**Kick-off: tool-side kit for the robot sanding changer**

Small finishing shops buy our robot-side changer half from the catalogue. They now want a kit for each sanding head, so that the robot changes heads unattended. The kit is a passive tool changer half with its parking station. It gets no power or air at the station and is worked only by the robot's own moves.

**Fits**
- Robot half: 31.5 h6 boss with an internal lock; two 5 h6 pins on a 50 mm circle. A slider opposite the exhaust frees the lock when its 5 mm hole is drawn from 38 to 46 mm off the axis, at up to 100 N. Nine contact pads sit in a 29.1 mm socket, 87 mm along and 42.5 mm aside.
- Heads: up to 1.4 kg, 10,000 rpm; M6 threads on a 50 mm square or a 35 mm circle, 8.5 N m. The exhaust is 96 mm off the axis, for a 27 mm hose. The loose power socket has M3 holes on a 19.8 mm square.
- Customer's stand: two M6 threads 54 mm apart, two 6 mm dowels 80 mm apart.

**Targets**
- 48 V, 10 A: three phases, earth and five signals. Four M5 air lines.
- At most 42 mm added between robot half and head.
- At most 0.8 kg travelling with the head, with its off-axis pull kept down.
- Parked tool level within 0.5°.
- 50,000 changes; worn pieces replaced with hand tools.
- IP40, 0 to 40 °C, in sanding dust.
- Positions taught without measuring instruments; room for a 4 mm presence sensor.

**Business**
- 300 kits a year, at a works cost of 600 euros or less.
- We are a small machining shop. Dedicated tooling must pay for itself within one year's kits, and one fitter assembles with hand tools and an arbor press.

**Design reasoning**

**What the station and the robot must carry**

The heaviest head and about 0.7 kg of kit weigh 2.1 × 9.81 = 21 N. That is little. The harder loads are 100 N on the slider, 8.5 N m on the head screws, and the rubbing of 50,000 changes in dust. Positions below run from the coupling axis, with x toward the exhaust.

**Letting go without a motor**

1. *One 8 mm move opens the lock and hooks the tool.* A fork carries a fixed pin that enters the slider. The robot brings the tool in level, 9 mm high, lowers it, and moves it 8 mm toward the fork's mouth. That stroke draws the slider and runs four lugs of the fork into hooks in the coupling's sides. The alternative is to set the tool down on upright pegs. Then only its weight, 21 N at most, would hold it if the robot half stuck while lifting off. Hooks hold it down positively.

2. *The coupling's height follows from that path.* It is 9 mm of lift, 6 mm of fork, 2.5 mm of air and 11.5 mm for what is bolted to the foot: 29 mm.

3. *The lugs are loose plastic tabs.* Lugs milled in one with the fork would mean a new fork when they wear. Four acetal tabs sit in pockets, each held by two M3 screws. The lugs are 3.8 mm high in 4.0 mm slots, so the parked tool tips by 0.2 / 32.5, or 0.35°. Four ball plungers of 1.8 to 3.5 N drop into notches 0.4 mm deep and keep the tool from creeping out of the hooks.

4. *The fork pin is 420 stainless with a hardened shank.* The slider pushes 6 mm above the plate: 600 N mm on the drilled 4.96 mm spigot (section modulus 10.4 mm³) gives 58 MPa. Its screw's pull at 1 N m adds 136 MPa, or about 230 with wet thread lock. The sum, 288 MPa, stays under the 345 or so at which soft 420 yields.

**A light coupling with hard faces**

5. *Aluminium body, hardened steel where the robot half rubs.* The body holds about 53 cm³. In steel it would weigh 0.41 kg instead of 0.14, and take the travelling kit to nearly 1 kg. So it is 6061-T6, with a hardened 420 ring for the lock and two hardened bushes for the pins. This also keeps grinding to three small round pieces, which serves the cost.

6. *The lock pulls the ring onto its shoulder.* The ring goes in from below, against a 3 mm lip. Its 38.07 h6 outside in a 38 H7 seat is at least 0.029 mm tight. At 40 °C the aluminium grows 0.010 mm more than the ring, so 0.019 mm remains.

7. *Bushes and plate dowels share their axes.* Each bush sits in the mouth of a dowel hole, on the 50 mm circle, so one location serves both joints.

**One plate for head, hose and contacts**

8. *The plate is 8 mm thick.* The M6 heads must lie under the coupling, so they sink 6.2 mm and leave 1.8 mm beneath. Small 9 mm heads leave room for both head patterns. At 8.5 N m a screw pulls about 8.5 / (0.2 × 0.006) = 7.1 kN on 31.5 mm², or 225 MPa, and up to 380 MPa with wet thread lock. 6061 yields near 275 MPa; 7075-T6 at about 500 MPa bears it.

9. *The coupling screws stand on a 53 mm circle.* This puts their M5 threads midway between the inner and outer counterbores, with walls of 1.85 and 1.7 mm. The price is that neither plate nor coupling pairs with parts drilled on the 50 mm circle.

10. *A steel counterweight sits behind the axis.* About 0.17 kg at 37 mm takes back 6.3 kg mm of the tail's overhang. Aluminium of the same shape would weigh 0.06 kg. It hangs on two air port threads and leaves four ports free.

**Nine contacts in dust**

11. *Spring pins press on the robot half's pads.* They have 1.5 mm of travel and don't mind sideways error. The housing's 28.5 mm nose has 0.3 mm a side in its socket, and a thin O-ring is meant to keep out most of the dust.

12. *The wired insert comes out whole.* It is 18.2 mm across and passes the 18.5 mm core of the gland's thread. The gland clamps the housing to the plate, and one M2.5 screw retains the insert. Earth is the contact beside that screw.

13. *The lead loops to a side holder.* Four 1 mm² and five 0.25 mm² wires run in 10 mm conduit to an M17 plug. The head's socket is screwed to the holder. Pushing the plug home with 40 N bends the arm: 40 × 64.2 / 16.6 = 155 MPa in 7075-T6. With the twist from the eye, 34.3 mm below the arm, it is about 180 of 500 MPa.

**Making 300 a year without moulds**

- Fork plate, tool plate and counterweight: milled. The 303 counterweight machines freely.
- Coupling and connector housing: turned from bar, then milled.
- Ring and bushes: turned with stock, hardened, ground.
- Fork pin: turned, its shank induction hardened.
- Cable holder: laser cut from 3.42 mm sheet, then drilled and tapped, with no bends.
- Tabs and contact insert: cut from stock acetal and PBT-GF30. At 1,200 tabs and 300 inserts we don't commit to moulds that must pay back in a year.
- Two teaching templates: printed. They are 1 mm thick over the coupling and set the robot half's height.
- Bought: plungers, port plugs and seals, contacts, gland, conduit, plug, screws, dowels and O-rings.

**Assembly**

1. Press ring, bushes and plungers into the coupling. Fit four port plugs, the holder and the counterweight.
2. Wire and test the lead on the bench.
3. Press the pins into the plate and set the housing on it. Pass the insert up from below, fit its screw, and tighten the gland.
4. Screw the plate to the head, then the coupling to the plate. The coupling covers the head screws, so it comes off first when a head is exchanged.
5. Screw pin and tabs to the fork.

All screws get medium thread lock against the head's vibration: M6 at 8.5 N m, M5 at 4, tabs at 0.15. Worn tabs come off with one driver; power contacts pull out and signal contacts unscrew.

**Check against the brief**

- Passive, worked by robot moves: met.
- Interfaces to robot half, both head patterns, exhaust, power socket and stand: met by size. Boss and pins have 0.04 mm of play; the exhaust's hole is 31.5 mm wide. The connector's nose has only 0.05 mm a side in hand over the expected error, so its entry is to be tested.
- 1.4 kg head: met at the parking lugs, about 4 MPa with the whole weight on one, where acetal yields near 60. The locked joint is to be tested under sanding loads.
- 10,000 rpm: screw security to be tested.
- 48 V, 10 A, nine poles: contacts are rated for it; warming to be tested.
- Four air lines: met in number; leakage to be tested.
- Added height: met, 37 mm. The counterweight's heel hangs 0.5 mm lower, behind the plate, and the gland 30 mm lower, beside the head.
- Travelling mass: not shown yet. The estimate, about 0.73 kg, is within a tenth of the limit. The whole kit with its fork is declared at 855 g: 839 g of pieces and about 16 g of wire. Gland and plug are in it by estimate, so the scales must confirm it.
- Off-axis pull: reduced, not cancelled. Plate, connector and lead still outweigh the counterweight.
- Level within 0.5°: met when new and to size, 0.35°. It is missed once tolerance and wear bring the lugs' play from 0.2 to 0.28 mm, so the tabs must be changed before that.
- 50,000 changes: to be tested.
- Worn pieces replaced with hand tools: met for tabs, fork pin and contacts; missed for the pressed ring, bushes and ball plungers by themselves, which are changed with the coupling. We therefore sell the coupling as a spare with these pieces already pressed in. The customer fits it with hand tools: four screws hold it to the plate, two hold the counterweight and two the cable holder. Its price is to be worked out.
- IP40 and dust: to be tested when coupled, missed when parked. With the connector fully off centre, its O-ring leaves a gap of 0.2 mm on one side, which fine dust can pass. It must give way to a softer seal that reaches more than 0.6 mm past the nose, not 0.4. Parked contacts face up, uncovered, and need blowing clean. Nobody is there to do that between unattended changes, so before release the station must get a lid over them that the robot's own moves open and shut, tried in sanding dust; how it clears the robot half is to be worked out, and it adds to the cost. The model doesn't have this lid.
- 0 to 40 °C: met for the fits of ring and bushes, which stay 0.019 and 0.004 mm tight; the rest, with the plungers' fit, to be tested. The smallest plungers can be 0.010 mm loose in their H7 holes, so they must be sorted by size or the holes reamed to suit.
- Teaching: met for the height, with the templates; finding the sideways position by the boss in its bore is to be tested.
- Sensor: met, a 4 mm bore in one prong, with a threaded hole for a clamp screw.
- 600 euros: not costed, which must be done before release. Served by stock-cut plastics, a flat holder and only four hardened pieces.
- Tooling paid back in a year: no moulds are needed; the drilling jigs are not costed, and belong in the same sum.
- Hand tools and arbor press: met; the lead needs crimping pliers.

design.py (build123d, millimetres) builds the pieces and their assembly, and ends with product, the parts list, where each made piece names the folder of its shop programs. Part 1 of 2:

FILE: design.py
"""Tool-side kit of a passive robot tool changer, size 63, put together and parked in its fork.

In the pieces z is the coupling axis, and x runs from the fork's root to its mouth; those of
the tool side have z = 0 on the tool plate's top face. The fork stands with its mouth toward -y.
"""
import math

from build123d import *


def polar(radius, degrees, about=(0, 0)):
    return (about[0] + radius * math.cos(math.radians(degrees)), about[1] + radius * math.sin(math.radians(degrees)))


def corners(half_x, half_y, x=0, y=0):
    return [(x + i * half_x, y + j * half_y) for i, j in ((1, 1), (-1, 1), (-1, -1), (1, -1))]


SIDES = (1, -1)
EDGE = 0.4  # chamfer of milled edges
LEAD_IN = 0.3  # chamfer of seats and pins
CLEAR = {3: 3.4, 5: 5.5, 6: 6.6}  # clearance holes
CORE = {2.5: 2.05, 3: 2.5, 5: 4.2, 20: 18.5}  # tap drills
PITCH = {1.6: 0.35, 2.5: 0.45, 3: 0.5, 5: 0.8, 6: 1, 20: 1.5}
POINT_ANGLE = 140  # of blind holes

# Coupling body
COUPLING_H = 29
RIM_D, RIM_FLATS, RIM_CONE = 75, 63, 3
FOOT_D, FOOT_FLATS, FOOT_H = 63, 58, 12
MOUTH_D, LIP_D, LIP_H = 35.5, 31.8, 3
CHAMBER_D, CHAMBER_H = 40, 20  # room for the lock under the ring
DOWEL_CIRCLE = 50  # the circle of ISO 9409-1-50, for the dowels and the robot half's pins
BOLT_CIRCLE = 53  # the M5 threads stand midway between the tool plate's inner and outer counterbores, with a wall to each
BOLTS = [polar(BOLT_CIRCLE / 2, 45 + 90 * k) for k in range(4)]
DOWELS = [(0, side * DOWEL_CIRCLE / 2) for side in SIDES]
BOLT_BORE_D, BOLT_BORE_H = 10, 6
DOWEL_D, DOWEL_L = 6, 20  # ISO 2338 m6
PRESS_UNDER, SLIP_OVER = 0.01, 0.03  # reamed holes for bought pins
AIR_CIRCLE, AIR_ANGLE, AIR_MOUTH_D = 52, 20, 4.2
AIR_MOUTH_H, AIR_D, AIR_DEPTH = 5, 3, 22.5  # passage down to the port
FACE_HOLES = [polar(AIR_CIRCLE / 2, 90 * k + side * AIR_ANGLE) for k in range(4) for side in SIDES]
AIR_HOLES = FACE_HOLES[2:]  # six passages, one for each plug; the two holes over the cable holder's threads are blind
PORT_PITCH, PORT_Z = 16, 5.5  # M5, a pair in each flat of the foot
PORT_THREAD_L, PORT_DEPTH = 7.8, 9
SECURING_AT, SECURING_D = (-28.5, -15.8), 4.2
SECURING_H = 5
SIDE_HOLE_X, SIDE_HOLE_Z, SIDE_HOLE_D = 4.5, 25.3, 1.5  # in the side that faces the fork's sensor
SIDE_HOLE_H = 2

# Lock ring and locating bushes
# The robot half's boss, 31.5 h6, and its pins, 5 h6, slide in: pressing closes these bores by 0.04 and 0.01, which leaves 0.04 of play.
RING_BORE, BUSH_BORE = 31.5 + 0.08, 5 + 0.05
RING_D, RING_H, RING_CONE = 38, 4.5, 1.2  # seat, and the face on which the lock bears
RING_PRESS = 0.07  # ground h6 for an H7 seat; the fit alone keeps it up against its lip, in a warm body too
BUSH_D, BUSH_MOUTH, BUSH_EDGE = 8, 0.5, 0.2
BUSH_H, BUSH_PRESS = 6, 0.03  # ground h6 for an H7 seat; the fit alone keeps it in as the robot half's pin draws out

# Parking track in two sides of the coupling: a hook with a ball plunger for each lug of the fork
TAB_PITCH = 30
HOOKS = [-TAB_PITCH / 2, TAB_PITCH / 2]
LEDGE_H, TRACK_H, FINGER_H, LUG_H = 1.7, 9, 2.3, 3.8
LUG_PLAY, FINGER_RAMP = 0.2, 30  # each finger rises to just under its lug, and keeps the parked tool level within 0.4 degrees
SLOT_H = LUG_H + LUG_PLAY
SLOT_BACK, FINGER_TIP = 4.7, 3  # from the hook's plunger
GATE_X, GATE_R, GATE_LEAD = -2.5, 2.2, 2  # wall of the gap through which a lug rises
SLOT_TOP = COUPLING_H - LEDGE_H
SLOT_Z = SLOT_TOP - SLOT_H / 2
HOOK_Z = COUPLING_H - TRACK_H
PLUNGER_D, PLUNGER_COLLAR_D, PLUNGER_COLLAR_H, PLUNGER_SPOT_D = 3, 3.5, 0.6, 3.6
PLUNGER_L, PLUNGER_HOLE_H, PLUNGER_PRESS = 3.4, 4.8, 0.05  # thin shank of a 3 x 4 plunger, sold 0 to 0.1 over size for an H7 hole
BALL_D, BALL_STROKE = 2.4, 0.7

# Tool plate
PLATE_T, PLATE_W, PLATE_BACK, PLATE_CORNER = 8, 63, -31, 6
PLATE_NOSE_R, PLATE_LOBE_R, PLATE_SLANT, PLATE_WAIST_R = 20, 19, 30, 10
DUST_AT, DUST_D, DUST_RING_R = (96, 0), 31.5, 21  # passes the head's exhaust, which carries the dust seal and suits a 27 mm hose
DUST_SCREWS = corners(8, 18, *DUST_AT)
DUST_BORE_D, DUST_BORE_H = 6, 3.5
CONNECTOR_AT, CONNECTOR_RING_R = (87, -42.5), 19.5
HEAD_SCREWS = corners(25, 25)
SMALL_HEAD_CIRCLE = 35
SMALL_HEAD_SCREWS = [polar(SMALL_HEAD_CIRCLE / 2, 45 + 90 * k) for k in range(4)]
HEAD_HOLE_D, HEAD_BORE_D, HEAD_BORE_H = 6.4, 9.3, 6.2  # ISO 273 fine, for the widest seat under the small heads
WINDOW_R, WINDOW_Y, WINDOW_BACK, WINDOW_FRONT = 3, 27.3, 49.7, 82.8
TRUSS_APEX, TRUSS_ANGLE, TRUSS_RIB, TRUSS_RIM = 75.8, 35, 4.5, 3.5

# Counterweight
WEIGHT_W, WEIGHT_H, WEIGHT_TOP, WEIGHT_BACK, WEIGHT_CORNER = 63, 20, 11.5, -48, 6
WEIGHT_GAP, WEIGHT_LIFT, HORN_R = 0.5, 0.3, 1.5  # clear of the coupling's foot and of the plate
HEEL_R, WEIGHT_EDGE = 2, 0.3
WEIGHT_WEB, POCKET_W, POCKET_R = 10.5, 27, 5
NOTCH_R, NOTCH_H = 6.5, 5  # passes the screw under the fork pin

# Cable holder, in the flat: origin between its screws
HOLDER_T = 3.42
ARM_W, ARM_END, ARM_END_R = 8.5, -12.5, 3.5
EYE_AT, EYE_D, LEG_W, LEG_CORNER, LEG_ROOT_R = (76.5, -34.3), 20.5, 31, 5, 9
SHOULDER_X, SHOULDER_ANGLE, SHOULDER_R, ELBOW_R = 68, 40, 30, 14
SOCKET_SCREWS = corners(9.9, 9.9, *EYE_AT)  # M3 on 19.8, the flange of the head's socket
TICK_X, TICK_L, TICK_W, TICK_H = 22, 4.5, 0.4, 0.3

# Connector housing and contact insert
HOUSING_D, HOUSING_SHOULDER, HOUSING_H = 33, 21, 29
SOCKET_D, NOSE_PLAY = 29.1, 0.6  # the robot half's socket; the play takes up dowels, bushes and hole places, 0.25 a side together
NOSE_D = SOCKET_D - NOSE_PLAY
NOSE_TIP_D, NOSE_CONE_H, RECESS_D, RECESS_Z = 25.5, 4, 23, 24
NOSE_CORD, NOSE_GROOVE_D, NOSE_GROOVE_W, NOSE_GROOVE_Z = 1.5, 26.3, 2, 22  # O-ring 26 x 1.5, a dust wiper: the socket squeezes it 7%, so that the halves join lightly
SPIGOT_D, SPIGOT_L, SPIGOT_PLAY, REGISTER_H = 23, 2.5, 0.04, 3
GLAND_M, GLAND_HOLE_D, GLAND_THREAD_TOP = 20, 20.2, 9  # M20 x 1.5, whose core passes the wired insert
CLOCK_PIN_AT, CLOCK_PIN_D, CLOCK_PIN_L, CLOCK_HOLE_H = (0, -14), 2.5, 12, 6
CLOCK_PIN_SLIP_D = 2.7
INSERT_D, INSERT_GAP = 16.5, 0.15
INSERT_H, INSERT_SEAT_D, INSERT_STEP_Z, INSERT_PLAY = 14, 18.3, 21, 0.08  # it goes in from behind, up to a step
KEY_FLAT, KEY_R, KEY_Z = 8.4, 4.5, 12  # the flat in its seat, which lets it in one way only
INSERT_Z = RECESS_Z - INSERT_H
LOCK_Z, LOCK_BORE_D = 17.5, 4.8
# The insert screw's head seats on the housing; its tip stands free in a hole of the insert, beside the earth contact, and clamps nothing
LOCK_M, LOCK_L, LOCK_TIP_X, LOCK_HOLE_D, LOCK_AIR = 2.5, 5, 8.1, 2.6, 0.3
LOCK_SEAT_X = LOCK_TIP_X + LOCK_L
POWER_PINS = [(-0.8, 0)] + [polar(5.7, a) for a in (0, 60, -60)]
SIGNAL_PINS = [polar(6, a) for a in (103, 140, 180, -140, -103)]
# receptacle, barrel, head, plunger, piston: diameters
POWER = dict(sleeve=2.5, barrel=2.1, head=3, tip=1.3, piston=1.7, wire=1.9)
SIGNAL = dict(sleeve=2, barrel=1.6, head=2.1, tip=0.8, piston=1.1, wire=1.2)
PIN_HEAD_H, PIN_TIP_H, PIN_TRAVEL = 0.9, 2.5, 1.5
PIN_BARREL_L, PIN_LIP, PISTON_H = 6, 0.5, 1.2
SLEEVE_L, CRIMP_L, SLEEVE_PRESS = 12, 4, 0.02  # the tails end inside the insert, away from the housing
SLEEVE_COLLAR, BARB_Z, BARB_L, BARB_OVER = 0.3, 2, 1.2, 0.07

# Lead
GLAND_AF, GLAND_H = 22, 30
GLAND_THREAD_L, GLAND_BORE, GLAND_MOUTH_D = 15, 13, 15
GLAND_FLANGE_H, GLAND_NECK_D, GLAND_NUT_Z, GLAND_NUT_H, GLAND_DOME_Z = 5, 18, -11, 11, -25
CONDUIT_D, CONDUIT_ROOT_D, CONDUIT_PITCH = 10, 8.4, 2
CONDUIT_FREE = 170  # loops to the socket on the cable holder at a radius of 31, over three diameters
CONDUIT_BORE, CONDUIT_GRIP = 6.8, 10
GRIP_D, GRIP_L, GRIP_SQUEEZE = 14, 8, 0.3  # rubber sleeve in gland and plug
PLUG_D, PLUG_L, PLUG_RING_D, PLUG_RING_L, PLUG_CORE_D = 19, 46, 20.5, 20, 15
PLUG_NUT_L, PLUG_WAIST_D, PLUG_WAIST_Z, PLUG_WAIST_L = 14, 16.5, -21.5, 7
FLUTES, FLUTE_W, FLUTE_H, POINTER_W, POINTER_H = 16, 2, 0.5, 3.5, 0.3
PLUG_INSERT_D, PLUG_INSERT_L, PLUG_BORE = 12.5, 16, 8
WIRE_BUNDLE, PLUG_PATTERN = 0.42, 0.75  # the pin pattern's scale in conduit and plug

# Fork: x = 0 on the axis of the parked tool, z = 0 on its top face
FORK_W, FORK_T, FORK_BACK, FORK_TIP, FORK_CORNER = 100, 6, -93, 24.5, 3
FORK_SLOT, FORK_ROOT, FORK_ROOT_R, FORK_MOUTH_R, FORK_BLEND = 70, -42, 41, 1.5, 8
FORK_BOLTS = [(-79, side * 27) for side in SIDES]
FORK_DOWELS = [(-79, side * 40) for side in SIDES]
FORK_PIN_AT, FORK_PIN_D, FORK_PIN_H, FORK_COLLAR_D, FORK_COLLAR_H = (-46, 0), 5, 7, 6.6, 2
FORK_SEAT_H, FORK_SPIGOT_L, FORK_PIN_PLAY, FORK_PIN_THREAD_L, FORK_PIN_DEPTH = 4.5, 4, 0.04, 5, 6
SENSOR_X, SENSOR_D, SENSOR_CLAMP_Y = 4, 4, 46.8
SENSOR_CLAMP_D, SENSOR_CLAMP_L = 3.2, 12  # clears a set screw as far as its thread, which runs into the sensor's bore

# Tabs: origin on the top face, between the screws; the lug points to -y
TAB_Y, TAB_L, TAB_T, TAB_BACK, TAB_CORNER, TAB_PLAY = 40.5, 14.8, 3, 3.7, 3, 0.1
TAB_SCREW_PITCH = {1: 7, -1: 8}  # differs by prong
TAB_FRONT, TAB_SINK_D = 32.7 - TAB_Y, 6.6
TAB_SHOULDER = FORK_SLOT / 2 - TAB_Y
LUG_L, LUG_FACE, LUG_RAMP = 8, FOOT_FLATS / 2 + 0.2 - TAB_Y, (1.8, 1)
LUG_NOTCH_R, LUG_NOTCH_H = 2.2, 0.4
TAB_SCREW_HEAD_D, TAB_SCREW_CONE_D, TAB_SCREW_L = 5.5, 6.3, 6  # ISO 14581 M3
TAB_SCREW_SUNK = (TAB_SINK_D - TAB_SCREW_CONE_D) / 2  # templates and robot half pass over the heads

# Teaching template: origin on the coupling's axis and top face
TEMPLATE_L, TEMPLATE_IN, TEMPLATE_OUT, TEMPLATE_T = 50, 26.5, 34.7, 1
TEMPLATE_TIP, TEMPLATE_TIP_W, TEMPLATE_NOTCH_R = 41, 13, 5.4
TEMPLATE_LEG_H, TEMPLATE_LEG_T, TEMPLATE_POST_W, TEMPLATE_PLAY = 6, 2.2, 8, 0.3

# Small parts
PLUG_AF, PLUG_HEAD_H, PLUG_COLLAR_H, PLUG_SHANK_L = 7, 3.5, 0.6, 5
SEAL_D, SEAL_BORE, SEAL_T, SEAL_SQUEEZE = 8, 5, 0.8, 0.15
DUST_SEAL = (24, 3)

# Travel, and the parked tool's height over the bench
PARK, LIFT, APPROACH = 8, 9, 100  # as the hooks and lugs ask
LIFT_MAX = COUPLING_H - FORK_T - WEIGHT_TOP
ROOT_STOP = -10.2  # where the rim of the lifted coupling meets the slot's root
ROBOT_ARM = 400
PLATE_Z = PLATE_T + GLAND_H + CONDUIT_FREE + PLUG_L


def turned(points):
    """A half section, (radius, z), to revolve about z."""
    with BuildSketch(Plane.XZ) as section:
        with BuildLine():
            Polyline(*points, close=True)
        make_face()
    return section.sketch


def rounded(points):
    """A polygon through (x, y) or (x, y, corner radius)."""
    with BuildSketch() as shape:
        with BuildLine():
            Polyline(*[p[:2] for p in points], close=True)
        make_face()
        for x, y, radius in (p for p in points if len(p) == 3):
            fillet(shape.vertices().sort_by_distance((x, y, 0))[0], radius)
    return shape.sketch


def point_h(d):
    return d / 2 / math.tan(math.radians(POINT_ANGLE / 2))


def blind_hole(d, depth, thread_d=None, thread_l=0):
    """A drilled hole from z = 0 down, with its point and its thread."""
    mouth = [(thread_d / 2, 0), (thread_d / 2, -thread_l), (d / 2, -thread_l)] if thread_d else [(d / 2, 0)]
    with BuildPart() as hole:
        revolve(turned([(0, 0), *mouth, (d / 2, -depth), (0, -depth - point_h(d))]), Axis.Z)
    return hole.part


def flat_plane(degrees, across_flats, along=0, z=0):
    """A plane on one flat of the coupling, its normal outward."""
    normal, tangent = Vector(*polar(1, degrees)), Vector(*polar(1, degrees + 90))
    return Plane(normal * across_flats / 2 + tangent * along + Vector(0, 0, z), x_dir=tangent, z_dir=normal)


PORTS = {a: [flat_plane(a, FOOT_FLATS, side * PORT_PITCH / 2, PORT_Z) for side in SIDES] for a in (0, 90, 180, 270)}
PLUNGERS = [flat_plane(a, FOOT_FLATS, x, SLOT_Z) for a in (90, 270) for x in HOOKS]


# ---------------------------------------------------------------- coupling
def coupling_outside():
    """Foot and rim, from the underside up."""
    return [(FOOT_D / 2 - EDGE, 0), (FOOT_D / 2, EDGE), (FOOT_D / 2, FOOT_H), (RIM_D / 2 - RIM_CONE, FOOT_H), (RIM_D / 2, FOOT_H + RIM_CONE), (RIM_D / 2, COUPLING_H)]


def coupling_inside():
    """Chamber, ring seat, lip and mouth, from the underside up."""
    seat_top = COUPLING_H - LIP_H
    return [(CHAMBER_D / 2 + 1, 0), (CHAMBER_D / 2, 1), (CHAMBER_D / 2, CHAMBER_H), (RING_D / 2, CHAMBER_H + 1), (RING_D / 2, seat_top),
            (LIP_D / 2, seat_top), (LIP_D / 2, seat_top + 0.5), (MOUTH_D / 2, COUPLING_H)]


def rim_outline():
    with BuildSketch() as rim:
        Circle(RIM_D / 2)
        Rectangle(RIM_FLATS, RIM_FLATS, mode=Mode.INTERSECT)
    return rim.sketch


def track_outline():
    """The recess in a side of the coupling, in (x, z)."""
    far, slot_floor, tip_r = RIM_D / 2, SLOT_TOP - SLOT_H, FINGER_H / 2
    with BuildSketch() as track:
        with BuildLine():
            ends = [(x - SLOT_BACK + SLOT_H / 2, x + FINGER_TIP - tip_r) for x in HOOKS]
            for x, (back, tip) in zip(HOOKS, ends):
                ramp_x, ramp_z = polar(tip_r, 90 - FINGER_RAMP, (tip, HOOK_Z + tip_r))
                crest = ramp_x - (slot_floor - ramp_z) / math.tan(math.radians(FINGER_RAMP))
                ThreePointArc((tip, HOOK_Z), (x + FINGER_TIP, HOOK_Z + tip_r), (ramp_x, ramp_z))
                Polyline((ramp_x, ramp_z), (crest, slot_floor), (back, slot_floor))
                ThreePointArc((back, slot_floor), (x - SLOT_BACK, SLOT_Z), (back, SLOT_TOP))
            Line((ends[0][0], SLOT_TOP), (GATE_X - GATE_R, SLOT_TOP))
            RadiusArc((GATE_X - GATE_R, SLOT_TOP), (GATE_X, SLOT_TOP - GATE_R), GATE_R)
            Polyline((GATE_X, SLOT_TOP - GATE_R), (GATE_X, HOOK_Z + GATE_LEAD), (GATE_X + GATE_LEAD, HOOK_Z), (ends[1][1], HOOK_Z))
            Polyline((ends[1][0], SLOT_TOP), (far, SLOT_TOP), (far, 0), (-far, 0), (-far, HOOK_Z), (ends[0][1], HOOK_Z))
        make_face()
    return track.sketch


def make_coupling_body():
    with BuildPart() as body:
        revolve(turned(coupling_outside() + coupling_inside()[::-1]), Axis.Z)
        extrude(rim_outline(), amount=COUPLING_H, mode=Mode.INTERSECT)
        chamfer(body.faces().sort_by(Axis.Z)[-1].outer_wire().edges(), EDGE)
        # flats of the foot for counterweight and cable holder
        with Locations(*[(side * (FOOT_FLATS + RIM_D) / 2, 0, FOOT_H / 2) for side in SIDES]):
            Box(RIM_D, RIM_D, FOOT_H, mode=Mode.SUBTRACT)
        # parking tracks
        for side in SIDES:
            extrude(Plane.XZ.offset(side * FOOT_FLATS / 2) * track_outline(), amount=RIM_D, dir=(0, -side, 0), mode=Mode.SUBTRACT)
        with Locations(*PLUNGERS):
            CounterBoreHole(PLUNGER_D / 2, PLUNGER_SPOT_D / 2, PLUNGER_COLLAR_H, PLUNGER_HOLE_H)
        with Locations(*[port for pair in PORTS.values() for port in pair]):
            add(blind_hole(CORE[5], PORT_DEPTH, 5, PORT_THREAD_L), mode=Mode.SUBTRACT)
        with Locations(flat_plane(90, RIM_FLATS, -SIDE_HOLE_X, SIDE_HOLE_Z)):
            add(blind_hole(SIDE_HOLE_D, SIDE_HOLE_H), mode=Mode.SUBTRACT)
        # mating face
        with Locations((0, 0, COUPLING_H)):
            with Locations(*BOLTS):
                CounterBoreHole(CLEAR[5] / 2, BOLT_BORE_D / 2, BOLT_BORE_H)
            with Locations(*DOWELS):
                CounterBoreHole((DOWEL_D + SLIP_OVER) / 2, BUSH_D / 2, BUSH_H)
            with Locations(*FACE_HOLES):
                add(blind_hole(AIR_MOUTH_D, AIR_MOUTH_H), mode=Mode.SUBTRACT)
            with Locations(*AIR_HOLES):
                add(blind_hole(AIR_D, AIR_DEPTH), mode=Mode.SUBTRACT)
            with Locations(SECURING_AT):
                add(blind_hole(SECURING_D, SECURING_H), mode=Mode.SUBTRACT)
    return body.part


def ring_section():
    """From the underside, round the outside to the bore."""
    inner, outer = RING_BORE / 2, (RING_D + RING_PRESS) / 2
    return [(outer - LEAD_IN, 0), (outer, LEAD_IN), (outer, RING_H - 0.6), (outer - 0.6, RING_H),
            (inner + LEAD_IN, RING_H), (inner, RING_H - LEAD_IN), (inner, RING_CONE), (inner + RING_CONE, 0)]


def make_lock_ring():
    with BuildPart() as ring:
        revolve(turned(ring_section()), Axis.Z)
    return ring.part


def bush_section():
    inner, outer = BUSH_BORE / 2, (BUSH_D + BUSH_PRESS) / 2
    return [(outer - LEAD_IN, 0), (outer, LEAD_IN), (outer, BUSH_H - BUSH_EDGE), (outer - BUSH_EDGE, BUSH_H),
            (inner + BUSH_MOUTH, BUSH_H), (inner, BUSH_H - BUSH_MOUTH), (inner, 0)]


def make_locating_bush():
    with BuildPart() as bush:
        revolve(turned(bush_section()), Axis.Z)
    return bush.part


# ---------------------------------------------------------------- tool plate
def plate_outline():
    half, nose, lobe = PLATE_W / 2, PLATE_NOSE_R, PLATE_LOBE_R
    corner = (DUST_AT[0], half - nose)
    # one long arc blends the corner's radius into the lobe round the connector
    dx, dy = corner[0] + nose - CONNECTOR_AT[0] - lobe, corner[1] - CONNECTOR_AT[1]
    blend = -math.degrees(2 * math.atan(dx / dy))
    slant_end = polar(lobe, -90 - PLATE_SLANT, CONNECTOR_AT)
    waist = (slant_end[0] + (slant_end[1] + half) / math.tan(math.radians(PLATE_SLANT)), -half)
    with BuildSketch() as outline:
        with BuildLine():
            Polyline(slant_end, waist, (PLATE_BACK, -half), (PLATE_BACK, half), polar(nose, 90, corner))
            RadiusArc(polar(nose, 90, corner), polar(nose, 0, corner), nose)
            TangentArc(polar(nose, 0, corner), polar(lobe, blend, CONNECTOR_AT), tangent=(0, -1))
            RadiusArc(polar(lobe, blend, CONNECTOR_AT), slant_end, lobe)
        make_face()
        fillet(outline.vertices().group_by(Axis.X)[0], PLATE_CORNER)
        fillet(outline.vertices().sort_by_distance((*waist, 0))[0], PLATE_WAIST_R)
    return outline.sketch


def plate_windows():
    slope = math.tan(math.radians(TRUSS_ANGLE))
    apex = TRUSS_APEX - TRUSS_RIB / math.sin(math.radians(TRUSS_ANGLE))
    low_y = -WINDOW_Y - TRUSS_RIM
    low_end = polar(PLATE_LOBE_R - TRUSS_RIM, -90 - PLATE_SLANT, CONNECTOR_AT)
    low_tip = low_end[0] + (low_end[1] - low_y) / math.tan(math.radians(PLATE_SLANT))
    with BuildSketch() as windows:
        for side in SIDES:
            add(rounded([(TRUSS_APEX - WINDOW_Y / slope, side * WINDOW_Y), (TRUSS_APEX, 0), (WINDOW_FRONT, side * 1), (WINDOW_FRONT, side * WINDOW_Y)][::side]))
        add(rounded([(WINDOW_BACK, (apex - WINDOW_BACK) * slope), (WINDOW_BACK, (WINDOW_BACK - apex) * slope), (apex, 0)]))
        add(rounded([(low_tip, low_y), low_end, (low_end[0], low_y)]))
        with Locations(DUST_AT):
            Circle(DUST_RING_R, mode=Mode.SUBTRACT)
        with Locations(CONNECTOR_AT):
            Circle(CONNECTOR_RING_R, mode=Mode.SUBTRACT)
        fillet(windows.vertices(), WINDOW_R)
    return windows.sketch


CLOCK_PIN_ON_PLATE = (CONNECTOR_AT[0] + CLOCK_PIN_AT[0], CONNECTOR_AT[1] + CLOCK_PIN_AT[1])


def make_tool_plate():
    with BuildPart() as plate:
        extrude(plate_outline(), amount=PLATE_T, dir=(0, 0, -1))
        extrude(plate_windows(), amount=PLATE_T, dir=(0, 0, -1), mode=Mode.SUBTRACT)
        with Locations(DUST_AT):
            Hole(DUST_D / 2)
        with Locations(CONNECTOR_AT):
            CounterBoreHole(GLAND_HOLE_D / 2, SPIGOT_D / 2, REGISTER_H)
        chamfer(plate.edges().group_by(Axis.Z)[-1] + plate.edges().group_by(Axis.Z)[0], EDGE)
        with Locations(*HEAD_SCREWS, *SMALL_HEAD_SCREWS):
            CounterBoreHole(HEAD_HOLE_D / 2, HEAD_BORE_D / 2, HEAD_BORE_H)
        with Locations(*DUST_SCREWS):
            CounterBoreHole(CLEAR[3] / 2, DUST_BORE_D / 2, DUST_BORE_H)
        with Locations(*BOLTS):
            Hole(5 / 2)
        with Locations(*DOWELS):
            Hole((DOWEL_D - PRESS_UNDER) / 2)
        with Locations(CLOCK_PIN_ON_PLATE):
            Hole((CLOCK_PIN_D - PRESS_UNDER) / 2)
    return plate.part


# ---------------------------------------------------------------- counterweight
HEEL_X = PLATE_BACK - WEIGHT_GAP
WEIGHT_BOTTOM = WEIGHT_TOP - WEIGHT_H
POCKET_X = -FOOT_FLATS / 2 - WEIGHT_WEB


def weight_outline():
    with BuildSketch() as outline:
        add(rounded([(WEIGHT_BACK, -WEIGHT_W / 2, WEIGHT_CORNER), (0, -WEIGHT_W / 2), (0, WEIGHT_W / 2), (WEIGHT_BACK, WEIGHT_W / 2, WEIGHT_CORNER)]))
        with BuildSketch(mode=Mode.SUBTRACT):
            Circle(FOOT_D / 2 + WEIGHT_GAP)
            Rectangle(FOOT_FLATS, RIM_D, mode=Mode.INTERSECT)
        fillet(outline.vertices().group_by(Axis.X)[-1], HORN_R)
        fillet([v for v in outline.vertices() if abs(v.X + FOOT_FLATS / 2) < 0.01], WEIGHT_CORNER)
    return outline.sketch


def heel_outline():
    """What hangs down behind the plate."""
    half = WEIGHT_W / 2
    return rounded([(WEIGHT_BACK, -half, WEIGHT_CORNER), (HEEL_X, -half, HEEL_R), (HEEL_X, half, HEEL_R), (WEIGHT_BACK, half, WEIGHT_CORNER)])


def make_counterweight():
    with BuildPart() as weight:
        extrude(Plane.XY.offset(WEIGHT_LIFT) * weight_outline(), amount=WEIGHT_TOP - WEIGHT_LIFT, dir=(0, 0, 1))
        extrude(Plane.XY.offset(WEIGHT_LIFT) * heel_outline(), amount=WEIGHT_LIFT - WEIGHT_BOTTOM, dir=(0, 0, -1))
        chamfer(weight.edges().group_by(Axis.Z)[-1] + weight.edges().group_by(Axis.Z)[0], WEIGHT_EDGE)
        # pocket for the screw heads
        with BuildSketch(Plane.YZ.offset(POCKET_X)):
            with Locations((0, PORT_Z - POCKET_R)):
                RectangleRounded(POCKET_W, WEIGHT_H, POCKET_R, align=(Align.CENTER, Align.MIN))
        extrude(amount=-WEIGHT_W, mode=Mode.SUBTRACT)
        with BuildSketch(Plane.YZ.offset(POCKET_X)):
            with Locations((0, WEIGHT_TOP - NOTCH_H + NOTCH_R)):
                Circle(NOTCH_R)
            with Locations(*[(side * PORT_PITCH / 2, PORT_Z) for side in SIDES]):
                Circle(CLEAR[5] / 2)
        extrude(amount=WEIGHT_W, mode=Mode.SUBTRACT)
    return weight.part


# ---------------------------------------------------------------- cable holder
HOLDER_SCREWS = [(side * PORT_PITCH / 2, 0) for side in SIDES]


def holder_outline():
    inner, outer, foot = EYE_AT[0] - LEG_W / 2, EYE_AT[0] + LEG_W / 2, EYE_AT[1] - LEG_W / 2
    elbow = ARM_W / 2 - (outer - SHOULDER_X) * math.tan(math.radians(SHOULDER_ANGLE))
    return rounded([(ARM_END, ARM_W / 2, ARM_END_R), (ARM_END, -ARM_W / 2, ARM_END_R), (inner, -ARM_W / 2, LEG_ROOT_R), (inner, foot, LEG_CORNER),
                    (outer, foot, LEG_CORNER), (outer, elbow, ELBOW_R), (SHOULDER_X, ARM_W / 2, SHOULDER_R)])


def make_cable_holder():
    with BuildPart() as holder:
        extrude(holder_outline(), amount=HOLDER_T, dir=(0, 0, 1))
        with Locations((0, 0, HOLDER_T)):
            with Locations(EYE_AT):
                Hole(EYE_D / 2)
            with Locations(*HOLDER_SCREWS):
                Hole(CLEAR[5] / 2)
            with Locations(*SOCKET_SCREWS):
                Hole(3 / 2)
            with Locations((TICK_X, 0)):
                Box(TICK_W, TICK_L, 2 * TICK_H, mode=Mode.SUBTRACT)
    return holder.part


# ---------------------------------------------------------------- connector
def housing_spigot():
    """Spigot and barrel, from the lower end up."""
    spigot, barrel = (SPIGOT_D - SPIGOT_PLAY) / 2, HOUSING_D / 2
    return [(spigot - EDGE, -SPIGOT_L), (spigot, EDGE - SPIGOT_L), (spigot, 0), (barrel - EDGE, 0), (barrel, EDGE)]


def housing_nose():
    """Nose and shoulder, from the top down."""
    barrel = HOUSING_D / 2
    return [(NOSE_TIP_D / 2, HOUSING_H), (NOSE_D / 2, HOUSING_H - NOSE_CONE_H), (NOSE_D / 2, HOUSING_SHOULDER), (barrel - 0.8, HOUSING_SHOULDER), (barrel, HOUSING_SHOULDER - 0.8)]


def housing_inside():
    """Recess and the bore for the insert's face, from the top down."""
    recess, bore = RECESS_D / 2, INSERT_D / 2
    return [(recess + LEAD_IN, HOUSING_H), (recess, HOUSING_H - LEAD_IN), (recess, RECESS_Z), (bore + LEAD_IN, RECESS_Z), (bore, RECESS_Z - LEAD_IN), (bore, KEY_Z)]


def key_outline(play=0):
    """The insert's seat, round with one flat; with play, the insert."""
    with BuildSketch() as key:
        Circle((INSERT_SEAT_D - play) / 2)
        with Locations((play / 2 - KEY_FLAT, 0)):
            Rectangle(INSERT_SEAT_D, INSERT_SEAT_D, align=(Align.MAX, Align.CENTER), mode=Mode.SUBTRACT)
        fillet(key.vertices().group_by(Axis.X)[0], KEY_R - play / 2)
    return key.sketch


def make_connector_housing():
    core = CORE[GLAND_M] / 2
    thread = [(core, KEY_Z), (core, GLAND_THREAD_TOP), (GLAND_M / 2, GLAND_THREAD_TOP), (GLAND_M / 2, -SPIGOT_L)]
    with BuildPart() as housing:
        revolve(turned(housing_spigot() + housing_nose()[::-1] + housing_inside() + thread), Axis.Z)
        revolve(turned(corners(1, NOSE_GROOVE_W / 2, NOSE_GROOVE_D / 2 + 1, NOSE_GROOVE_Z + NOSE_GROOVE_W / 2)), Axis.Z, mode=Mode.SUBTRACT)
        extrude(Plane.XY.offset(KEY_Z) * key_outline(), amount=INSERT_STEP_Z - KEY_Z, dir=(0, 0, 1), mode=Mode.SUBTRACT)
        with Locations(flat_plane(0, HOUSING_D, z=LOCK_Z)):
            CounterBoreHole(LOCK_M / 2, LOCK_BORE_D / 2, HOUSING_D / 2 - LOCK_SEAT_X, HOUSING_D / 2)
        with Locations(Plane((*CLOCK_PIN_AT, 0), z_dir=(0, 0, -1))):
            add(blind_hole(CLOCK_PIN_SLIP_D, CLOCK_HOLE_H), mode=Mode.SUBTRACT)
    return housing.part


def insert_outside():
    """From the face down to the back."""
    face, body, step = (INSERT_D - INSERT_GAP) / 2, (INSERT_SEAT_D - INSERT_PLAY) / 2, INSERT_STEP_Z - INSERT_Z
    return [(face - EDGE, INSERT_H), (face, INSERT_H - EDGE), (face, step), (body - LEAD_IN, step), (body, step - LEAD_IN), (body, LEAD_IN), (body - LEAD_IN, 0)]


def make_contact_insert():
    with BuildPart() as insert:
        revolve(turned([(0, INSERT_H), *insert_outside(), (0, 0)]), Axis.Z)
        extrude(key_outline(INSERT_PLAY), amount=INSERT_H, dir=(0, 0, 1), mode=Mode.INTERSECT)
        with BuildSketch(Plane.YZ.offset(LOCK_TIP_X - LOCK_AIR)):
            with Locations((0, LOCK_Z - INSERT_Z)):
                Circle(LOCK_HOLE_D / 2)
        extrude(amount=INSERT_D, mode=Mode.SUBTRACT)
        for pins, size in ((POWER_PINS, POWER), (SIGNAL_PINS, SIGNAL)):
            with Locations(*[(x, y, INSERT_H) for x, y in pins]):
                Hole(size["sleeve"] / 2)
    return insert.part


def make_receptacle(size):
    """Socket for a spring pin, crimped onto its wire; origin at its mouth. The collar takes the contact's push, the barb the pull of a pin change."""
    outer, socket, crimp = (size["sleeve"] + SLEEVE_PRESS) / 2, size["barrel"] / 2, size["wire"] / 2
    collar = (size["sleeve"] + SLEEVE_COLLAR) / 2
    barb = [(outer, -BARB_Z), (outer + BARB_OVER / 2, -BARB_Z), (outer, -BARB_Z - BARB_L)]
    with BuildPart() as sleeve:
        revolve(turned([(socket, 0), (collar, 0), (collar, -SLEEVE_COLLAR), (outer, -SLEEVE_COLLAR), *barb, (outer, LEAD_IN - SLEEVE_L), (outer - 0.15, -SLEEVE_L),
                        (crimp, -SLEEVE_L), (crimp, CRIMP_L - SLEEVE_L), (0, CRIMP_L - SLEEVE_L), (0, -PIN_BARREL_L - 1), (socket, -PIN_BARREL_L - 1)]), Axis.Z)
    return sleeve.part


def make_pin_barrel(size, square=False):
    """Barrel of a spring pin; those that screw in have a square head."""
    lip = PIN_HEAD_H - PIN_LIP
    with BuildPart() as barrel:
        with BuildSketch():
            if square:
                RectangleRounded(size["head"], size["head"], 0.4)
            else:
                Circle(size["head"] / 2)
        extrude(amount=PIN_HEAD_H)
        Cylinder(size["barrel"] / 2, PIN_BARREL_L, align=(Align.CENTER, Align.CENTER, Align.MAX))
        bore, room, floor = size["tip"] / 2 + 0.02, size["piston"] / 2 + 0.02, lip - PISTON_H - PIN_TRAVEL
        revolve(turned([(0, PIN_HEAD_H), (bore, PIN_HEAD_H), (bore, lip), (room, lip), (room, floor), (room - 0.12, floor), (room - 0.12, PIN_LIP - PIN_BARREL_L), (0, PIN_LIP - PIN_BARREL_L)]),
                Axis.Z, mode=Mode.SUBTRACT)
    return barrel.part


def make_pin_plunger(size):
    lip, tip, piston = PIN_HEAD_H - PIN_LIP, size["tip"] / 2, size["piston"] / 2
    with BuildPart() as plunger:
        revolve(turned([(0, lip - PISTON_H), (piston, lip - PISTON_H), (piston, lip), (tip, lip), (tip, PIN_HEAD_H + PIN_TIP_H), (0, PIN_HEAD_H + PIN_TIP_H)]), Axis.Z)
        fillet(plunger.edges().group_by(Axis.Z)[-1], 0.8 * tip)
    return plunger.part


# ---------------------------------------------------------------- lead
def hexagon(across_flats):
    with BuildSketch() as shape:
        RegularPolygon(across_flats / 2, 6, major_radius=False)
        Circle(across_flats * 0.56, mode=Mode.INTERSECT)
    return shape.sketch


def make_conduit_gland():
    """Origin on the face that bears on the plate; the thread points up."""
    neck, dome, screw, top = GLAND_NECK_D / 2, GLAND_AF / 2 - 0.2, GLAND_M / 2, GLAND_THREAD_L
    with BuildPart() as gland:
        revolve(turned([(0, top), (screw - 0.9, top), (screw, top - 0.9), (screw, 0), (neck, 0), (neck, GLAND_NUT_Z), (dome, GLAND_NUT_Z),
                        (dome, GLAND_DOME_Z), (dome - EDGE, GLAND_DOME_Z - EDGE), (dome - EDGE, -GLAND_H), (0, -GLAND_H)]), Axis.Z)
        fillet(gland.edges().group_by(Axis.Z)[0], 3)
        extrude(hexagon(GLAND_AF), amount=-GLAND_FLANGE_H)
        extrude(Plane.XY.offset(GLAND_NUT_Z) * hexagon(GLAND_AF), amount=-GLAND_NUT_H)
        revolve(turned([(0, top), (GLAND_MOUTH_D / 2, top), (GLAND_BORE / 2, 0), (GLAND_BORE / 2, GRIP_L - GLAND_H),
                        (GRIP_D / 2, GRIP_L - GLAND_H), (GRIP_D / 2, -GLAND_H), (0, -GLAND_H)]), Axis.Z, mode=Mode.SUBTRACT)
    return gland.part


def make_grip_sleeve():
    """The nut of gland or plug squeezes it onto the conduit."""
    with BuildPart() as sleeve:
        with BuildSketch():
            Circle(GRIP_D / 2)
            Circle(CONDUIT_D / 2 - GRIP_SQUEEZE, mode=Mode.SUBTRACT)
        extrude(amount=GRIP_L)
    return sleeve.part


def make_conduit():
    """Corrugated tube, from z = 0 down."""
    length, crest, root = CONDUIT_FREE + 2 * CONDUIT_GRIP, CONDUIT_D / 2, CONDUIT_ROOT_D / 2
    wave = [(crest, 0), (crest, 0.25), (root, 0.38), (root, 0.62), (crest, 0.75)]
    ribs = [(r, -(k + share) * CONDUIT_PITCH) for k in range(round(length / CONDUIT_PITCH)) for r, share in wave]
    with BuildPart() as conduit:
        revolve(turned(ribs + [(crest, -length), (CONDUIT_BORE / 2, -length), (CONDUIT_BORE / 2, 0)]), Axis.Z)
    return conduit.part


def make_plug_body():
    """Shell and back nut of the M17 plug, from z = 0 down."""
    shell, core, ring_top, nut = PLUG_D / 2, PLUG_CORE_D / 2, PLUG_RING_L - PLUG_L, -PLUG_NUT_L
    with BuildPart() as plug:
        revolve(turned([(CONDUIT_D / 2, -GRIP_L), (GRIP_D / 2, -GRIP_L), (GRIP_D / 2, 0), (shell, 0), (shell, nut), (shell - 1, nut - 0.5), (shell - 1, nut - 1.5), (shell, nut - 2),
                        (shell, ring_top), (core, ring_top), (core, ring_top - 3), (core + 1, ring_top - 3), (core + 1, ring_top - 5), (core, ring_top - 5), (core, 1 - PLUG_L),
                        (PLUG_INSERT_D / 2, 1 - PLUG_L), (PLUG_INSERT_D / 2, -CONDUIT_GRIP - 4), (PLUG_BORE / 2, -CONDUIT_GRIP - 2), (PLUG_BORE / 2, -CONDUIT_GRIP), (CONDUIT_D / 2, -CONDUIT_GRIP)]), Axis.Z)
        fillet(plug.edges().group_by(Axis.Z)[-1].sort_by(SortBy.RADIUS)[-1], 2)
        # waist for the fingers, crossed by a rib that points at the ring's mark
        with BuildSketch(Plane.XZ):
            with BuildLine():
                ends = [(shell, PLUG_WAIST_Z + side * PLUG_WAIST_L / 2) for side in SIDES]
                ThreePointArc(ends[0], (PLUG_WAIST_D / 2, PLUG_WAIST_Z), ends[1])
                Line(*ends)
            make_face()
        revolve(axis=Axis.Z, mode=Mode.SUBTRACT)
        rib = [(-POINTER_W / 2, nut - 2), (POINTER_W / 2, nut - 2), (POINTER_W / 8, ring_top), (-POINTER_W / 8, ring_top)]
        extrude(Plane.XZ.offset(core) * rounded(rib), amount=shell + POINTER_H - core, dir=(0, -1, 0))
        # spanner flats on nut and shell
        for z, width, depth in ((0, 12, 0.4), (PLUG_WAIST_Z, PLUG_WAIST_L, 1.5)):
            with Locations((0, 0, z)):
                with PolarLocations(shell - depth, 2):
                    Box(3, PLUG_D, width, align=(Align.MIN, Align.CENTER, Align.CENTER), mode=Mode.SUBTRACT)
    return plug.part


def make_plug_ring():
    """Fluted locking ring, captive on the shell's collar."""
    outer, core, top = PLUG_RING_D / 2, PLUG_CORE_D / 2 + 0.05, PLUG_RING_L - PLUG_L - 0.05
    with BuildPart() as ring:
        revolve(turned([(core, top), (outer - 0.5, top), (outer, top - 0.5), (outer, 1 - PLUG_L), (outer - 1, -PLUG_L), (core + 1, -PLUG_L), (core + 1, top - 2.9), (core, top - 2.9)]), Axis.Z)
        # three flutes give way to the raised mark
        with Locations((0, 0, PLUG_RING_L / 2 - PLUG_L)):
            with PolarLocations(outer - FLUTE_H, FLUTES - 3, start_angle=2 * 360 / FLUTES - 90, angular_range=(FLUTES - 3) * 360 / FLUTES):
                Box(2, FLUTE_W, PLUG_RING_L - 5, align=(Align.MIN, Align.CENTER, Align.CENTER), mode=Mode.SUBTRACT)
        mark = [(side * share * POINTER_W / 2, z) for side in SIDES for share, z in ((0.25, top - 0.5), (1, top - 5), (0.6, 1 - PLUG_L))[::side]]
        extrude(Plane.XZ.offset(outer - 1) * rounded(mark), amount=1 + POINTER_H, dir=(0, -1, 0))
    return ring.part


PLUG_INSERT_TOP = 1 - PLUG_L + PLUG_INSERT_L


def make_plug_insert():
    with BuildPart() as insert:
        with Locations((0, 0, PLUG_INSERT_TOP)):
            Cylinder(PLUG_INSERT_D / 2, PLUG_INSERT_L, align=(Align.CENTER, Align.CENTER, Align.MAX))
        # sockets of the nine poles
        for pins, size in ((POWER_PINS, POWER), (SIGNAL_PINS, SIGNAL)):
            with Locations(*[(x * PLUG_PATTERN, y * PLUG_PATTERN, 1 - PLUG_L) for x, y in pins]):
                Cylinder(size["tip"] / 2, PLUG_INSERT_L, mode=Mode.SUBTRACT)
    return insert.part


# ---------------------------------------------------------------- fork
TAB_SCREWS = [(x + end * TAB_SCREW_PITCH[side] / 2, side * TAB_Y) for side in SIDES for x in HOOKS for end in SIDES]


def fork_outline():
    with BuildSketch() as outline:
        add(rounded([(x, y, FORK_CORNER) for x, y in corners((FORK_TIP - FORK_BACK) / 2, FORK_W / 2, (FORK_TIP + FORK_BACK) / 2)]))
        # the slot's root follows the coupling where this is lowered in
        with BuildSketch(mode=Mode.SUBTRACT):
            with Locations((-PARK, 0)):
                Circle(FORK_ROOT_R)
                Rectangle(FORK_W, FORK_W, align=(Align.MIN, Align.CENTER))
            with Locations((FORK_ROOT, 0)):
                Rectangle(FORK_W, FORK_SLOT, align=(Align.MIN, Align.CENTER), mode=Mode.INTERSECT)
        in_slot = [v for v in outline.vertices() if abs(v.Y) < FORK_SLOT / 2 + 0.01]
        fillet([v for v in in_slot if v.X < 0], FORK_BLEND)
        fillet([v for v in outline.vertices().group_by(Axis.X)[-1] if abs(v.Y) < FORK_SLOT / 2 + 0.01], FORK_MOUTH_R)
    return outline.sketch


def seat_outline():
    """The pocket for a tab, in the tab's coordinates; open toward the slot."""
    half, back, radius = TAB_L / 2 + TAB_PLAY, TAB_BACK + TAB_PLAY, TAB_CORNER
    return rounded([(-half, back, radius), (-half, LUG_FACE), (half, LUG_FACE), (half, back, radius)])


TAB_PLACES = {side: [Location((x, side * TAB_Y, 0), (0, 0, 90 - 90 * side)) for x in HOOKS] for side in SIDES}


def make_fork_plate():
    with BuildPart() as fork:
        extrude(fork_outline(), amount=FORK_T, dir=(0, 0, -1))
        chamfer(fork.edges().group_by(Axis.Z)[-1] + fork.edges().group_by(Axis.Z)[0], EDGE)
        for place in TAB_PLACES[1] + TAB_PLACES[-1]:
            extrude(place * seat_outline(), amount=TAB_T, dir=(0, 0, -1), mode=Mode.SUBTRACT)
        with Locations(*TAB_SCREWS):
            Hole(3 / 2)
        with Locations(*FORK_BOLTS):
            Hole(CLEAR[6] / 2)
        with Locations(*FORK_DOWELS):
            Hole(DOWEL_D / 2)
        with Locations(FORK_PIN_AT):
            CounterBoreHole(CLEAR[3] / 2, FORK_PIN_D / 2, FORK_SEAT_H)
        with BuildSketch(Plane.XZ):
            with Locations((SENSOR_X, -FORK_T / 2)):
                Circle(SENSOR_D / 2)
        extrude(amount=-FORK_W, mode=Mode.SUBTRACT)
        with Locations(Plane((FORK_TIP, SENSOR_CLAMP_Y, -FORK_T / 2), z_dir=(1, 0, 0))):
            CounterBoreHole(3 / 2, SENSOR_CLAMP_D / 2, SENSOR_CLAMP_L, FORK_TIP - SENSOR_X)
    return fork.part


def fork_pin_outside():
    """From the spigot's end up; z = 0 under the collar."""
    pin, collar = (FORK_PIN_D - FORK_PIN_PLAY) / 2, FORK_COLLAR_D / 2
    return [(pin - LEAD_IN, -FORK_SPIGOT_L), (pin, LEAD_IN - FORK_SPIGOT_L), (pin, 0), (collar, 0), (collar, FORK_COLLAR_H - LEAD_IN), (collar - LEAD_IN, FORK_COLLAR_H),
            (pin, FORK_COLLAR_H), (pin, FORK_PIN_H - EDGE), (pin - EDGE, FORK_PIN_H)]


def make_fork_pin():
    with BuildPart() as pin:
        revolve(turned([(0, -FORK_SPIGOT_L), *fork_pin_outside(), (0, FORK_PIN_H)]), Axis.Z)
        with Locations(Plane((0, 0, -FORK_SPIGOT_L), z_dir=(0, 0, -1))):
            add(blind_hole(CORE[3], FORK_PIN_DEPTH, 3, FORK_PIN_THREAD_L), mode=Mode.SUBTRACT)
    return pin.part


def tab_outline():
    half = TAB_L / 2
    return rounded([(-half, TAB_BACK, TAB_CORNER), (-half, TAB_FRONT), (half, TAB_FRONT), (half, TAB_BACK, TAB_CORNER)])


def lug_outline():
    """Two ramps lift the ball, and the notch between them holds it."""
    half, (run, rise) = LUG_L / 2, LUG_RAMP
    with BuildSketch() as lug:
        add(rounded([(-half, TAB_FRONT), (-half, LUG_FACE + rise), (run - half, LUG_FACE), (half - run, LUG_FACE), (half, LUG_FACE + rise), (half, TAB_FRONT)]))
        with Locations((0, LUG_FACE + LUG_NOTCH_H - LUG_NOTCH_R)):
            Circle(LUG_NOTCH_R, mode=Mode.SUBTRACT)
    return lug.sketch


def lug_front():
    """The lug seen from the slot, in (x, z)."""
    with BuildSketch() as lug:
        with Locations((0, -LEDGE_H - LUG_H / 2)):
            SlotOverall(LUG_L, LUG_H)
    return lug.sketch

def make_tab(side):
    with BuildPart() as tab:
        extrude(lug_outline(), amount=FORK_T, dir=(0, 0, -1))
        extrude(Plane.XZ * lug_front(), amount=TAB_L, dir=(0, -1, 0), mode=Mode.INTERSECT)
        extrude(tab_outline(), amount=FORK_T, dir=(0, 0, -1))
        # the step that lies on the prong
        with Locations((0, TAB_SHOULDER - TAB_PLAY, -TAB_T)):
            Box(2 * TAB_L, TAB_L, FORK_T, align=(Align.CENTER, Align.MIN, Align.MAX), mode=Mode.SUBTRACT)
        with GridLocations(TAB_SCREW_PITCH[side], 0, 2, 1):
            CounterSinkHole(CLEAR[3] / 2, TAB_SINK_D / 2, counter_sink_angle=90)
    return tab.part


def make_tab_left():
    return make_tab(-1)


def make_tab_right():
    return make_tab(1)


def make_template():
    """Sets the robot half's height in teaching; its legs drop between coupling and fork."""
    middle, width = (TEMPLATE_IN + TEMPLATE_OUT) / 2, TEMPLATE_OUT - TEMPLATE_IN
    with BuildPart() as template:
        with BuildSketch():
            with Locations((0, middle)):
                Rectangle(TEMPLATE_L, width)
            add(rounded([(-TEMPLATE_TIP_W / 2, TEMPLATE_OUT), (TEMPLATE_TIP_W / 2, TEMPLATE_OUT), (0, TEMPLATE_TIP)]))
            with Locations(DOWELS[0]):
                Circle(TEMPLATE_NOTCH_R, mode=Mode.SUBTRACT)
        extrude(amount=TEMPLATE_T)
        with BuildSketch():
            with Locations(*[(side * (TEMPLATE_L - TEMPLATE_LEG_T) / 2, middle) for side in SIDES]):
                Rectangle(TEMPLATE_LEG_T, width)
            Circle(RIM_D / 2 + TEMPLATE_PLAY, mode=Mode.SUBTRACT)
            with Locations((0, TEMPLATE_OUT)):
                Rectangle(TEMPLATE_POST_W, TEMPLATE_OUT - RIM_FLATS / 2 - TEMPLATE_PLAY, align=(Align.CENTER, Align.MAX))
        extrude(amount=-TEMPLATE_LEG_H)
    return template.part


# ---------------------------------------------------------------- standard parts
def make_cap_screw(d, length, head_d, key):
    with BuildPart() as screw:
        tip = min(0.12 * d, 0.6)
        revolve(turned([(0, -length), (d / 2 - tip, -length), (d / 2, tip - length), (d / 2, 0), (head_d / 2, 0), (head_d / 2, 0.9 * d), (0.45 * head_d, d), (0, d)]), Axis.Z)
        with BuildSketch(Plane.XY.offset(d)):
            RegularPolygon(key / 2, 6, major_radius=False)
        extrude(amount=-0.55 * d, mode=Mode.SUBTRACT)
    return screw.part


def make_tab_screw():
    """Origin at the top of its countersunk head."""
    head, rim = TAB_SCREW_HEAD_D / 2, (TAB_SCREW_CONE_D - TAB_SCREW_HEAD_D) / 2
    with BuildPart() as screw:
        revolve(turned([(0, -TAB_SCREW_L), (1.2, -TAB_SCREW_L), (1.5, 0.3 - TAB_SCREW_L), (1.5, 1.5 - head - rim), (head, -rim), (head, 0), (0, 0)]), Axis.Z)
        # hexalobular socket, size 10
        with BuildSketch():
            Circle(1.4)
            with PolarLocations(1.5, 6):
                Circle(0.5, mode=Mode.SUBTRACT)
        extrude(amount=-0.9, mode=Mode.SUBTRACT)
    return screw.part


def make_dowel(d, length):
    with BuildPart() as dowel:
        Cylinder(d / 2, length, align=(Align.CENTER, Align.CENTER, Align.MIN))
        chamfer(dowel.edges().filter_by(GeomType.CIRCLE), d / 10)
    return dowel.part


def make_o_ring(bore, cord):
    with BuildPart() as ring:
        Torus((bore + cord) / 2, cord / 2)
    return ring.part


def make_port_plug():
    with BuildPart() as plug:
        revolve(turned([(0, -PLUG_SHANK_L), (2, -PLUG_SHANK_L), (2.5, 0.5 - PLUG_SHANK_L), (2.5, 0), (0, 0)]), Axis.Z)
        Cylinder(PLUG_AF / 2 - 0.05, PLUG_COLLAR_H, align=(Align.CENTER, Align.CENTER, Align.MIN))
        extrude(Plane.XY.offset(PLUG_COLLAR_H) * hexagon(PLUG_AF), amount=PLUG_HEAD_H - PLUG_COLLAR_H)
    return plug.part


def make_port_seal():
    with BuildPart() as seal:
        with BuildSketch():
            Circle(SEAL_D / 2)
            Circle(SEAL_BORE / 2, mode=Mode.SUBTRACT)
        extrude(amount=SEAL_T)
    return seal.part


# In the notch each ball stands a little pressed in.
BALL_TOP = TAB_Y + LUG_FACE + LUG_NOTCH_H - FOOT_FLATS / 2 + PLUNGER_COLLAR_H
BALL_PRESSED = PLUNGER_COLLAR_H + BALL_STROKE - BALL_TOP


def make_plunger_body():
    """Smooth press-in ball plunger; origin under its collar, whose rolled lip keeps the ball in."""
    outer, bore = (PLUNGER_D + PLUNGER_PRESS) / 2, BALL_D / 2 + 0.03
    ball_z = PLUNGER_COLLAR_H + BALL_STROKE - BALL_D / 2
    lip = math.sqrt((BALL_D / 2) ** 2 - (PLUNGER_COLLAR_H - ball_z) ** 2)
    with BuildPart() as body:
        revolve(turned([(0, -PLUNGER_L), (outer - 0.15, -PLUNGER_L), (outer, LEAD_IN - PLUNGER_L), (outer, 0), (PLUNGER_COLLAR_D / 2, 0), (PLUNGER_COLLAR_D / 2, PLUNGER_COLLAR_H),
                        (lip, PLUNGER_COLLAR_H), (bore, PLUNGER_COLLAR_H - 0.25), (bore, LEAD_IN - PLUNGER_L), (0, LEAD_IN - PLUNGER_L)]), Axis.Z)
    return body.part


def make_plunger_ball():
    with BuildPart() as ball:
        with Locations((0, 0, BALL_TOP - BALL_D / 2)):
            Sphere(BALL_D / 2)
    return ball.part


# ---------------------------------------------------------------- places
TOOL = Pos(0, 0, PLATE_Z) * Rot(0, 0, -90)
FORK = TOOL * Pos(0, 0, COUPLING_H)
CONNECTOR = TOOL * Pos(*CONNECTOR_AT)
CONTACTS = CONNECTOR * Pos(0, 0, RECESS_Z + SLEEVE_COLLAR)
GLAND = CONNECTOR * Pos(0, 0, -PLATE_T)
PLUG = GLAND * Pos(0, 0, -GLAND_H - CONDUIT_FREE)
HOLDER = TOOL * Plane((FOOT_FLATS / 2 + HOLDER_T, 0, PORT_Z), x_dir=(0, -1, 0), z_dir=(-1, 0, 0)).location
AIR_PORTS = [TOOL * port.location for port in PORTS[90] + PORTS[270]]
DETENTS = [TOOL * plunger.offset(-PLUNGER_COLLAR_H).location for plunger in PLUNGERS]
# The dust seal lies on the bench: its groove is on the sanding head's exhaust, which is no part of the kit.
# So do the plugs and seals of the two air ports that the counterweight's screws take.
DUST_SEAL_AT, SPARE_PLUGS, SPARE_SEALS = (72, -85), [(60, -45), (72, -45)], [(60, -58), (72, -58)]

if __name__ == "__main__":
    bush, plunger_body, plunger_ball = make_locating_bush(), make_plunger_body(), make_plunger_ball()
    port_plug, port_seal, template = make_port_plug(), make_port_seal(), make_template()
    tab_left, tab_right, tab_screw = make_tab_left(), make_tab_right(), make_tab_screw()
    coupling_screw, weight_screw, holder_screw = (make_cap_screw(5, length, 8.5, 4) for length in (30, 16, 10))
    head_screw, dowel = make_cap_screw(6, 8, 9, 5), make_dowel(DOWEL_D, DOWEL_L)
    power_sleeve, power_barrel, power_plunger = make_receptacle(POWER), make_pin_barrel(POWER), make_pin_plunger(POWER)
    signal_sleeve, signal_barrel, signal_plunger = make_receptacle(SIGNAL), make_pin_barrel(SIGNAL, square=True), make_pin_plunger(SIGNAL)

    assembly = Compound(children=[
        FORK * make_fork_plate(),  # Fork plate-1
        FORK * Pos(*FORK_PIN_AT) * make_fork_pin(),  # Fork pin-1
        FORK * Pos(*FORK_PIN_AT, -FORK_T) * Rot(180, 0, 0) * make_cap_screw(3, 6, 5.5, 2.5),  # Fork pin screw-1
        *[FORK * place * tab_left for place in TAB_PLACES[-1]],  # Tab left
        *[FORK * place * tab_right for place in TAB_PLACES[1]],  # Tab right
        *[FORK * Pos(*at, -TAB_SCREW_SUNK) * tab_screw for at in TAB_SCREWS],  # Tab screw
        *[FORK * Rot(0, 0, turn) * template for turn in (0, 180)],  # Teaching template
        TOOL * make_coupling_body(),  # Coupling body-1
        TOOL * Pos(0, 0, COUPLING_H - LIP_H - RING_H) * make_lock_ring(),  # Lock ring-1
        *[TOOL * Pos(*at, COUPLING_H - BUSH_H) * bush for at in DOWELS],  # Locating bush
        *[place * plunger_body for place in DETENTS],  # Plunger body
        *[place * plunger_ball for place in DETENTS],  # Plunger ball
        *[place * port_seal for place in AIR_PORTS + [Pos(*at) for at in SPARE_SEALS]],  # Port seal
        *[place * port_plug for place in [port * Pos(0, 0, SEAL_T - SEAL_SQUEEZE) for port in AIR_PORTS] + [Pos(*at, PLUG_HEAD_H) * Rot(180, 0, 0) for at in SPARE_PLUGS]],  # Port plug
        TOOL * make_counterweight(),  # Counterweight-1
        *[TOOL * port.offset(WEIGHT_WEB).location * weight_screw for port in PORTS[180]],  # Counterweight screw
        HOLDER * make_cable_holder(),  # Cable holder-1
        *[TOOL * port.offset(HOLDER_T).location * holder_screw for port in PORTS[0]],  # Holder screw
        TOOL * make_tool_plate(),  # Tool plate-1
        *[TOOL * Pos(*at, -PLATE_T) * dowel for at in DOWELS],  # Dowel
        *[TOOL * Pos(*at, COUPLING_H - BOLT_BORE_H) * coupling_screw for at in BOLTS],  # Coupling screw
        *[TOOL * Pos(*at, -HEAD_BORE_H) * head_screw for at in HEAD_SCREWS],  # Head screw
        CONNECTOR * make_connector_housing(),  # Connector housing-1
        CONNECTOR * Pos(*CLOCK_PIN_AT, -PLATE_T) * make_dowel(CLOCK_PIN_D, CLOCK_PIN_L),  # Clocking pin-1
        CONNECTOR * Pos(0, 0, NOSE_GROOVE_Z + NOSE_GROOVE_W / 2) * make_o_ring(NOSE_GROOVE_D, NOSE_CORD),  # Nose seal-1
        CONNECTOR * Pos(0, 0, INSERT_Z) * make_contact_insert(),  # Contact insert-1
        CONNECTOR * Pos(LOCK_SEAT_X, 0, LOCK_Z) * Rot(0, 90, 0) * make_cap_screw(LOCK_M, LOCK_L, 4.5, 2),  # Insert screw-1
        *[CONTACTS * Pos(*at) * power_sleeve for at in POWER_PINS],  # Power receptacle
        *[CONTACTS * Pos(*at) * power_barrel for at in POWER_PINS],  # Power pin barrel
        *[CONTACTS * Pos(*at) * power_plunger for at in POWER_PINS],  # Power pin plunger
        *[CONTACTS * Pos(*at) * signal_sleeve for at in SIGNAL_PINS],  # Signal receptacle
        *[CONTACTS * Pos(*at) * signal_barrel for at in SIGNAL_PINS],  # Signal pin barrel
        *[CONTACTS * Pos(*at) * signal_plunger for at in SIGNAL_PINS],  # Signal pin plunger
        GLAND * make_conduit_gland(),  # Conduit gland-1
        GLAND * Pos(0, 0, -GLAND_H) * make_grip_sleeve(),  # Gland sleeve-1
        GLAND * Pos(0, 0, CONDUIT_GRIP - GLAND_H) * make_conduit(),  # Conduit-1
        PLUG * make_plug_body(),  # Plug body-1
        PLUG * Pos(0, 0, -GRIP_L) * make_grip_sleeve(),  # Plug sleeve-1
        PLUG * make_plug_insert(),  # Plug insert-1
        PLUG * make_plug_ring(),  # Plug ring-1
        Pos(*DUST_SEAL_AT, DUST_SEAL[1] / 2) * make_o_ring(*DUST_SEAL),  # Dust seal-1
    ])

    def copies(name, count):
        return [f"{name}-{k + 1}" for k in range(count)]
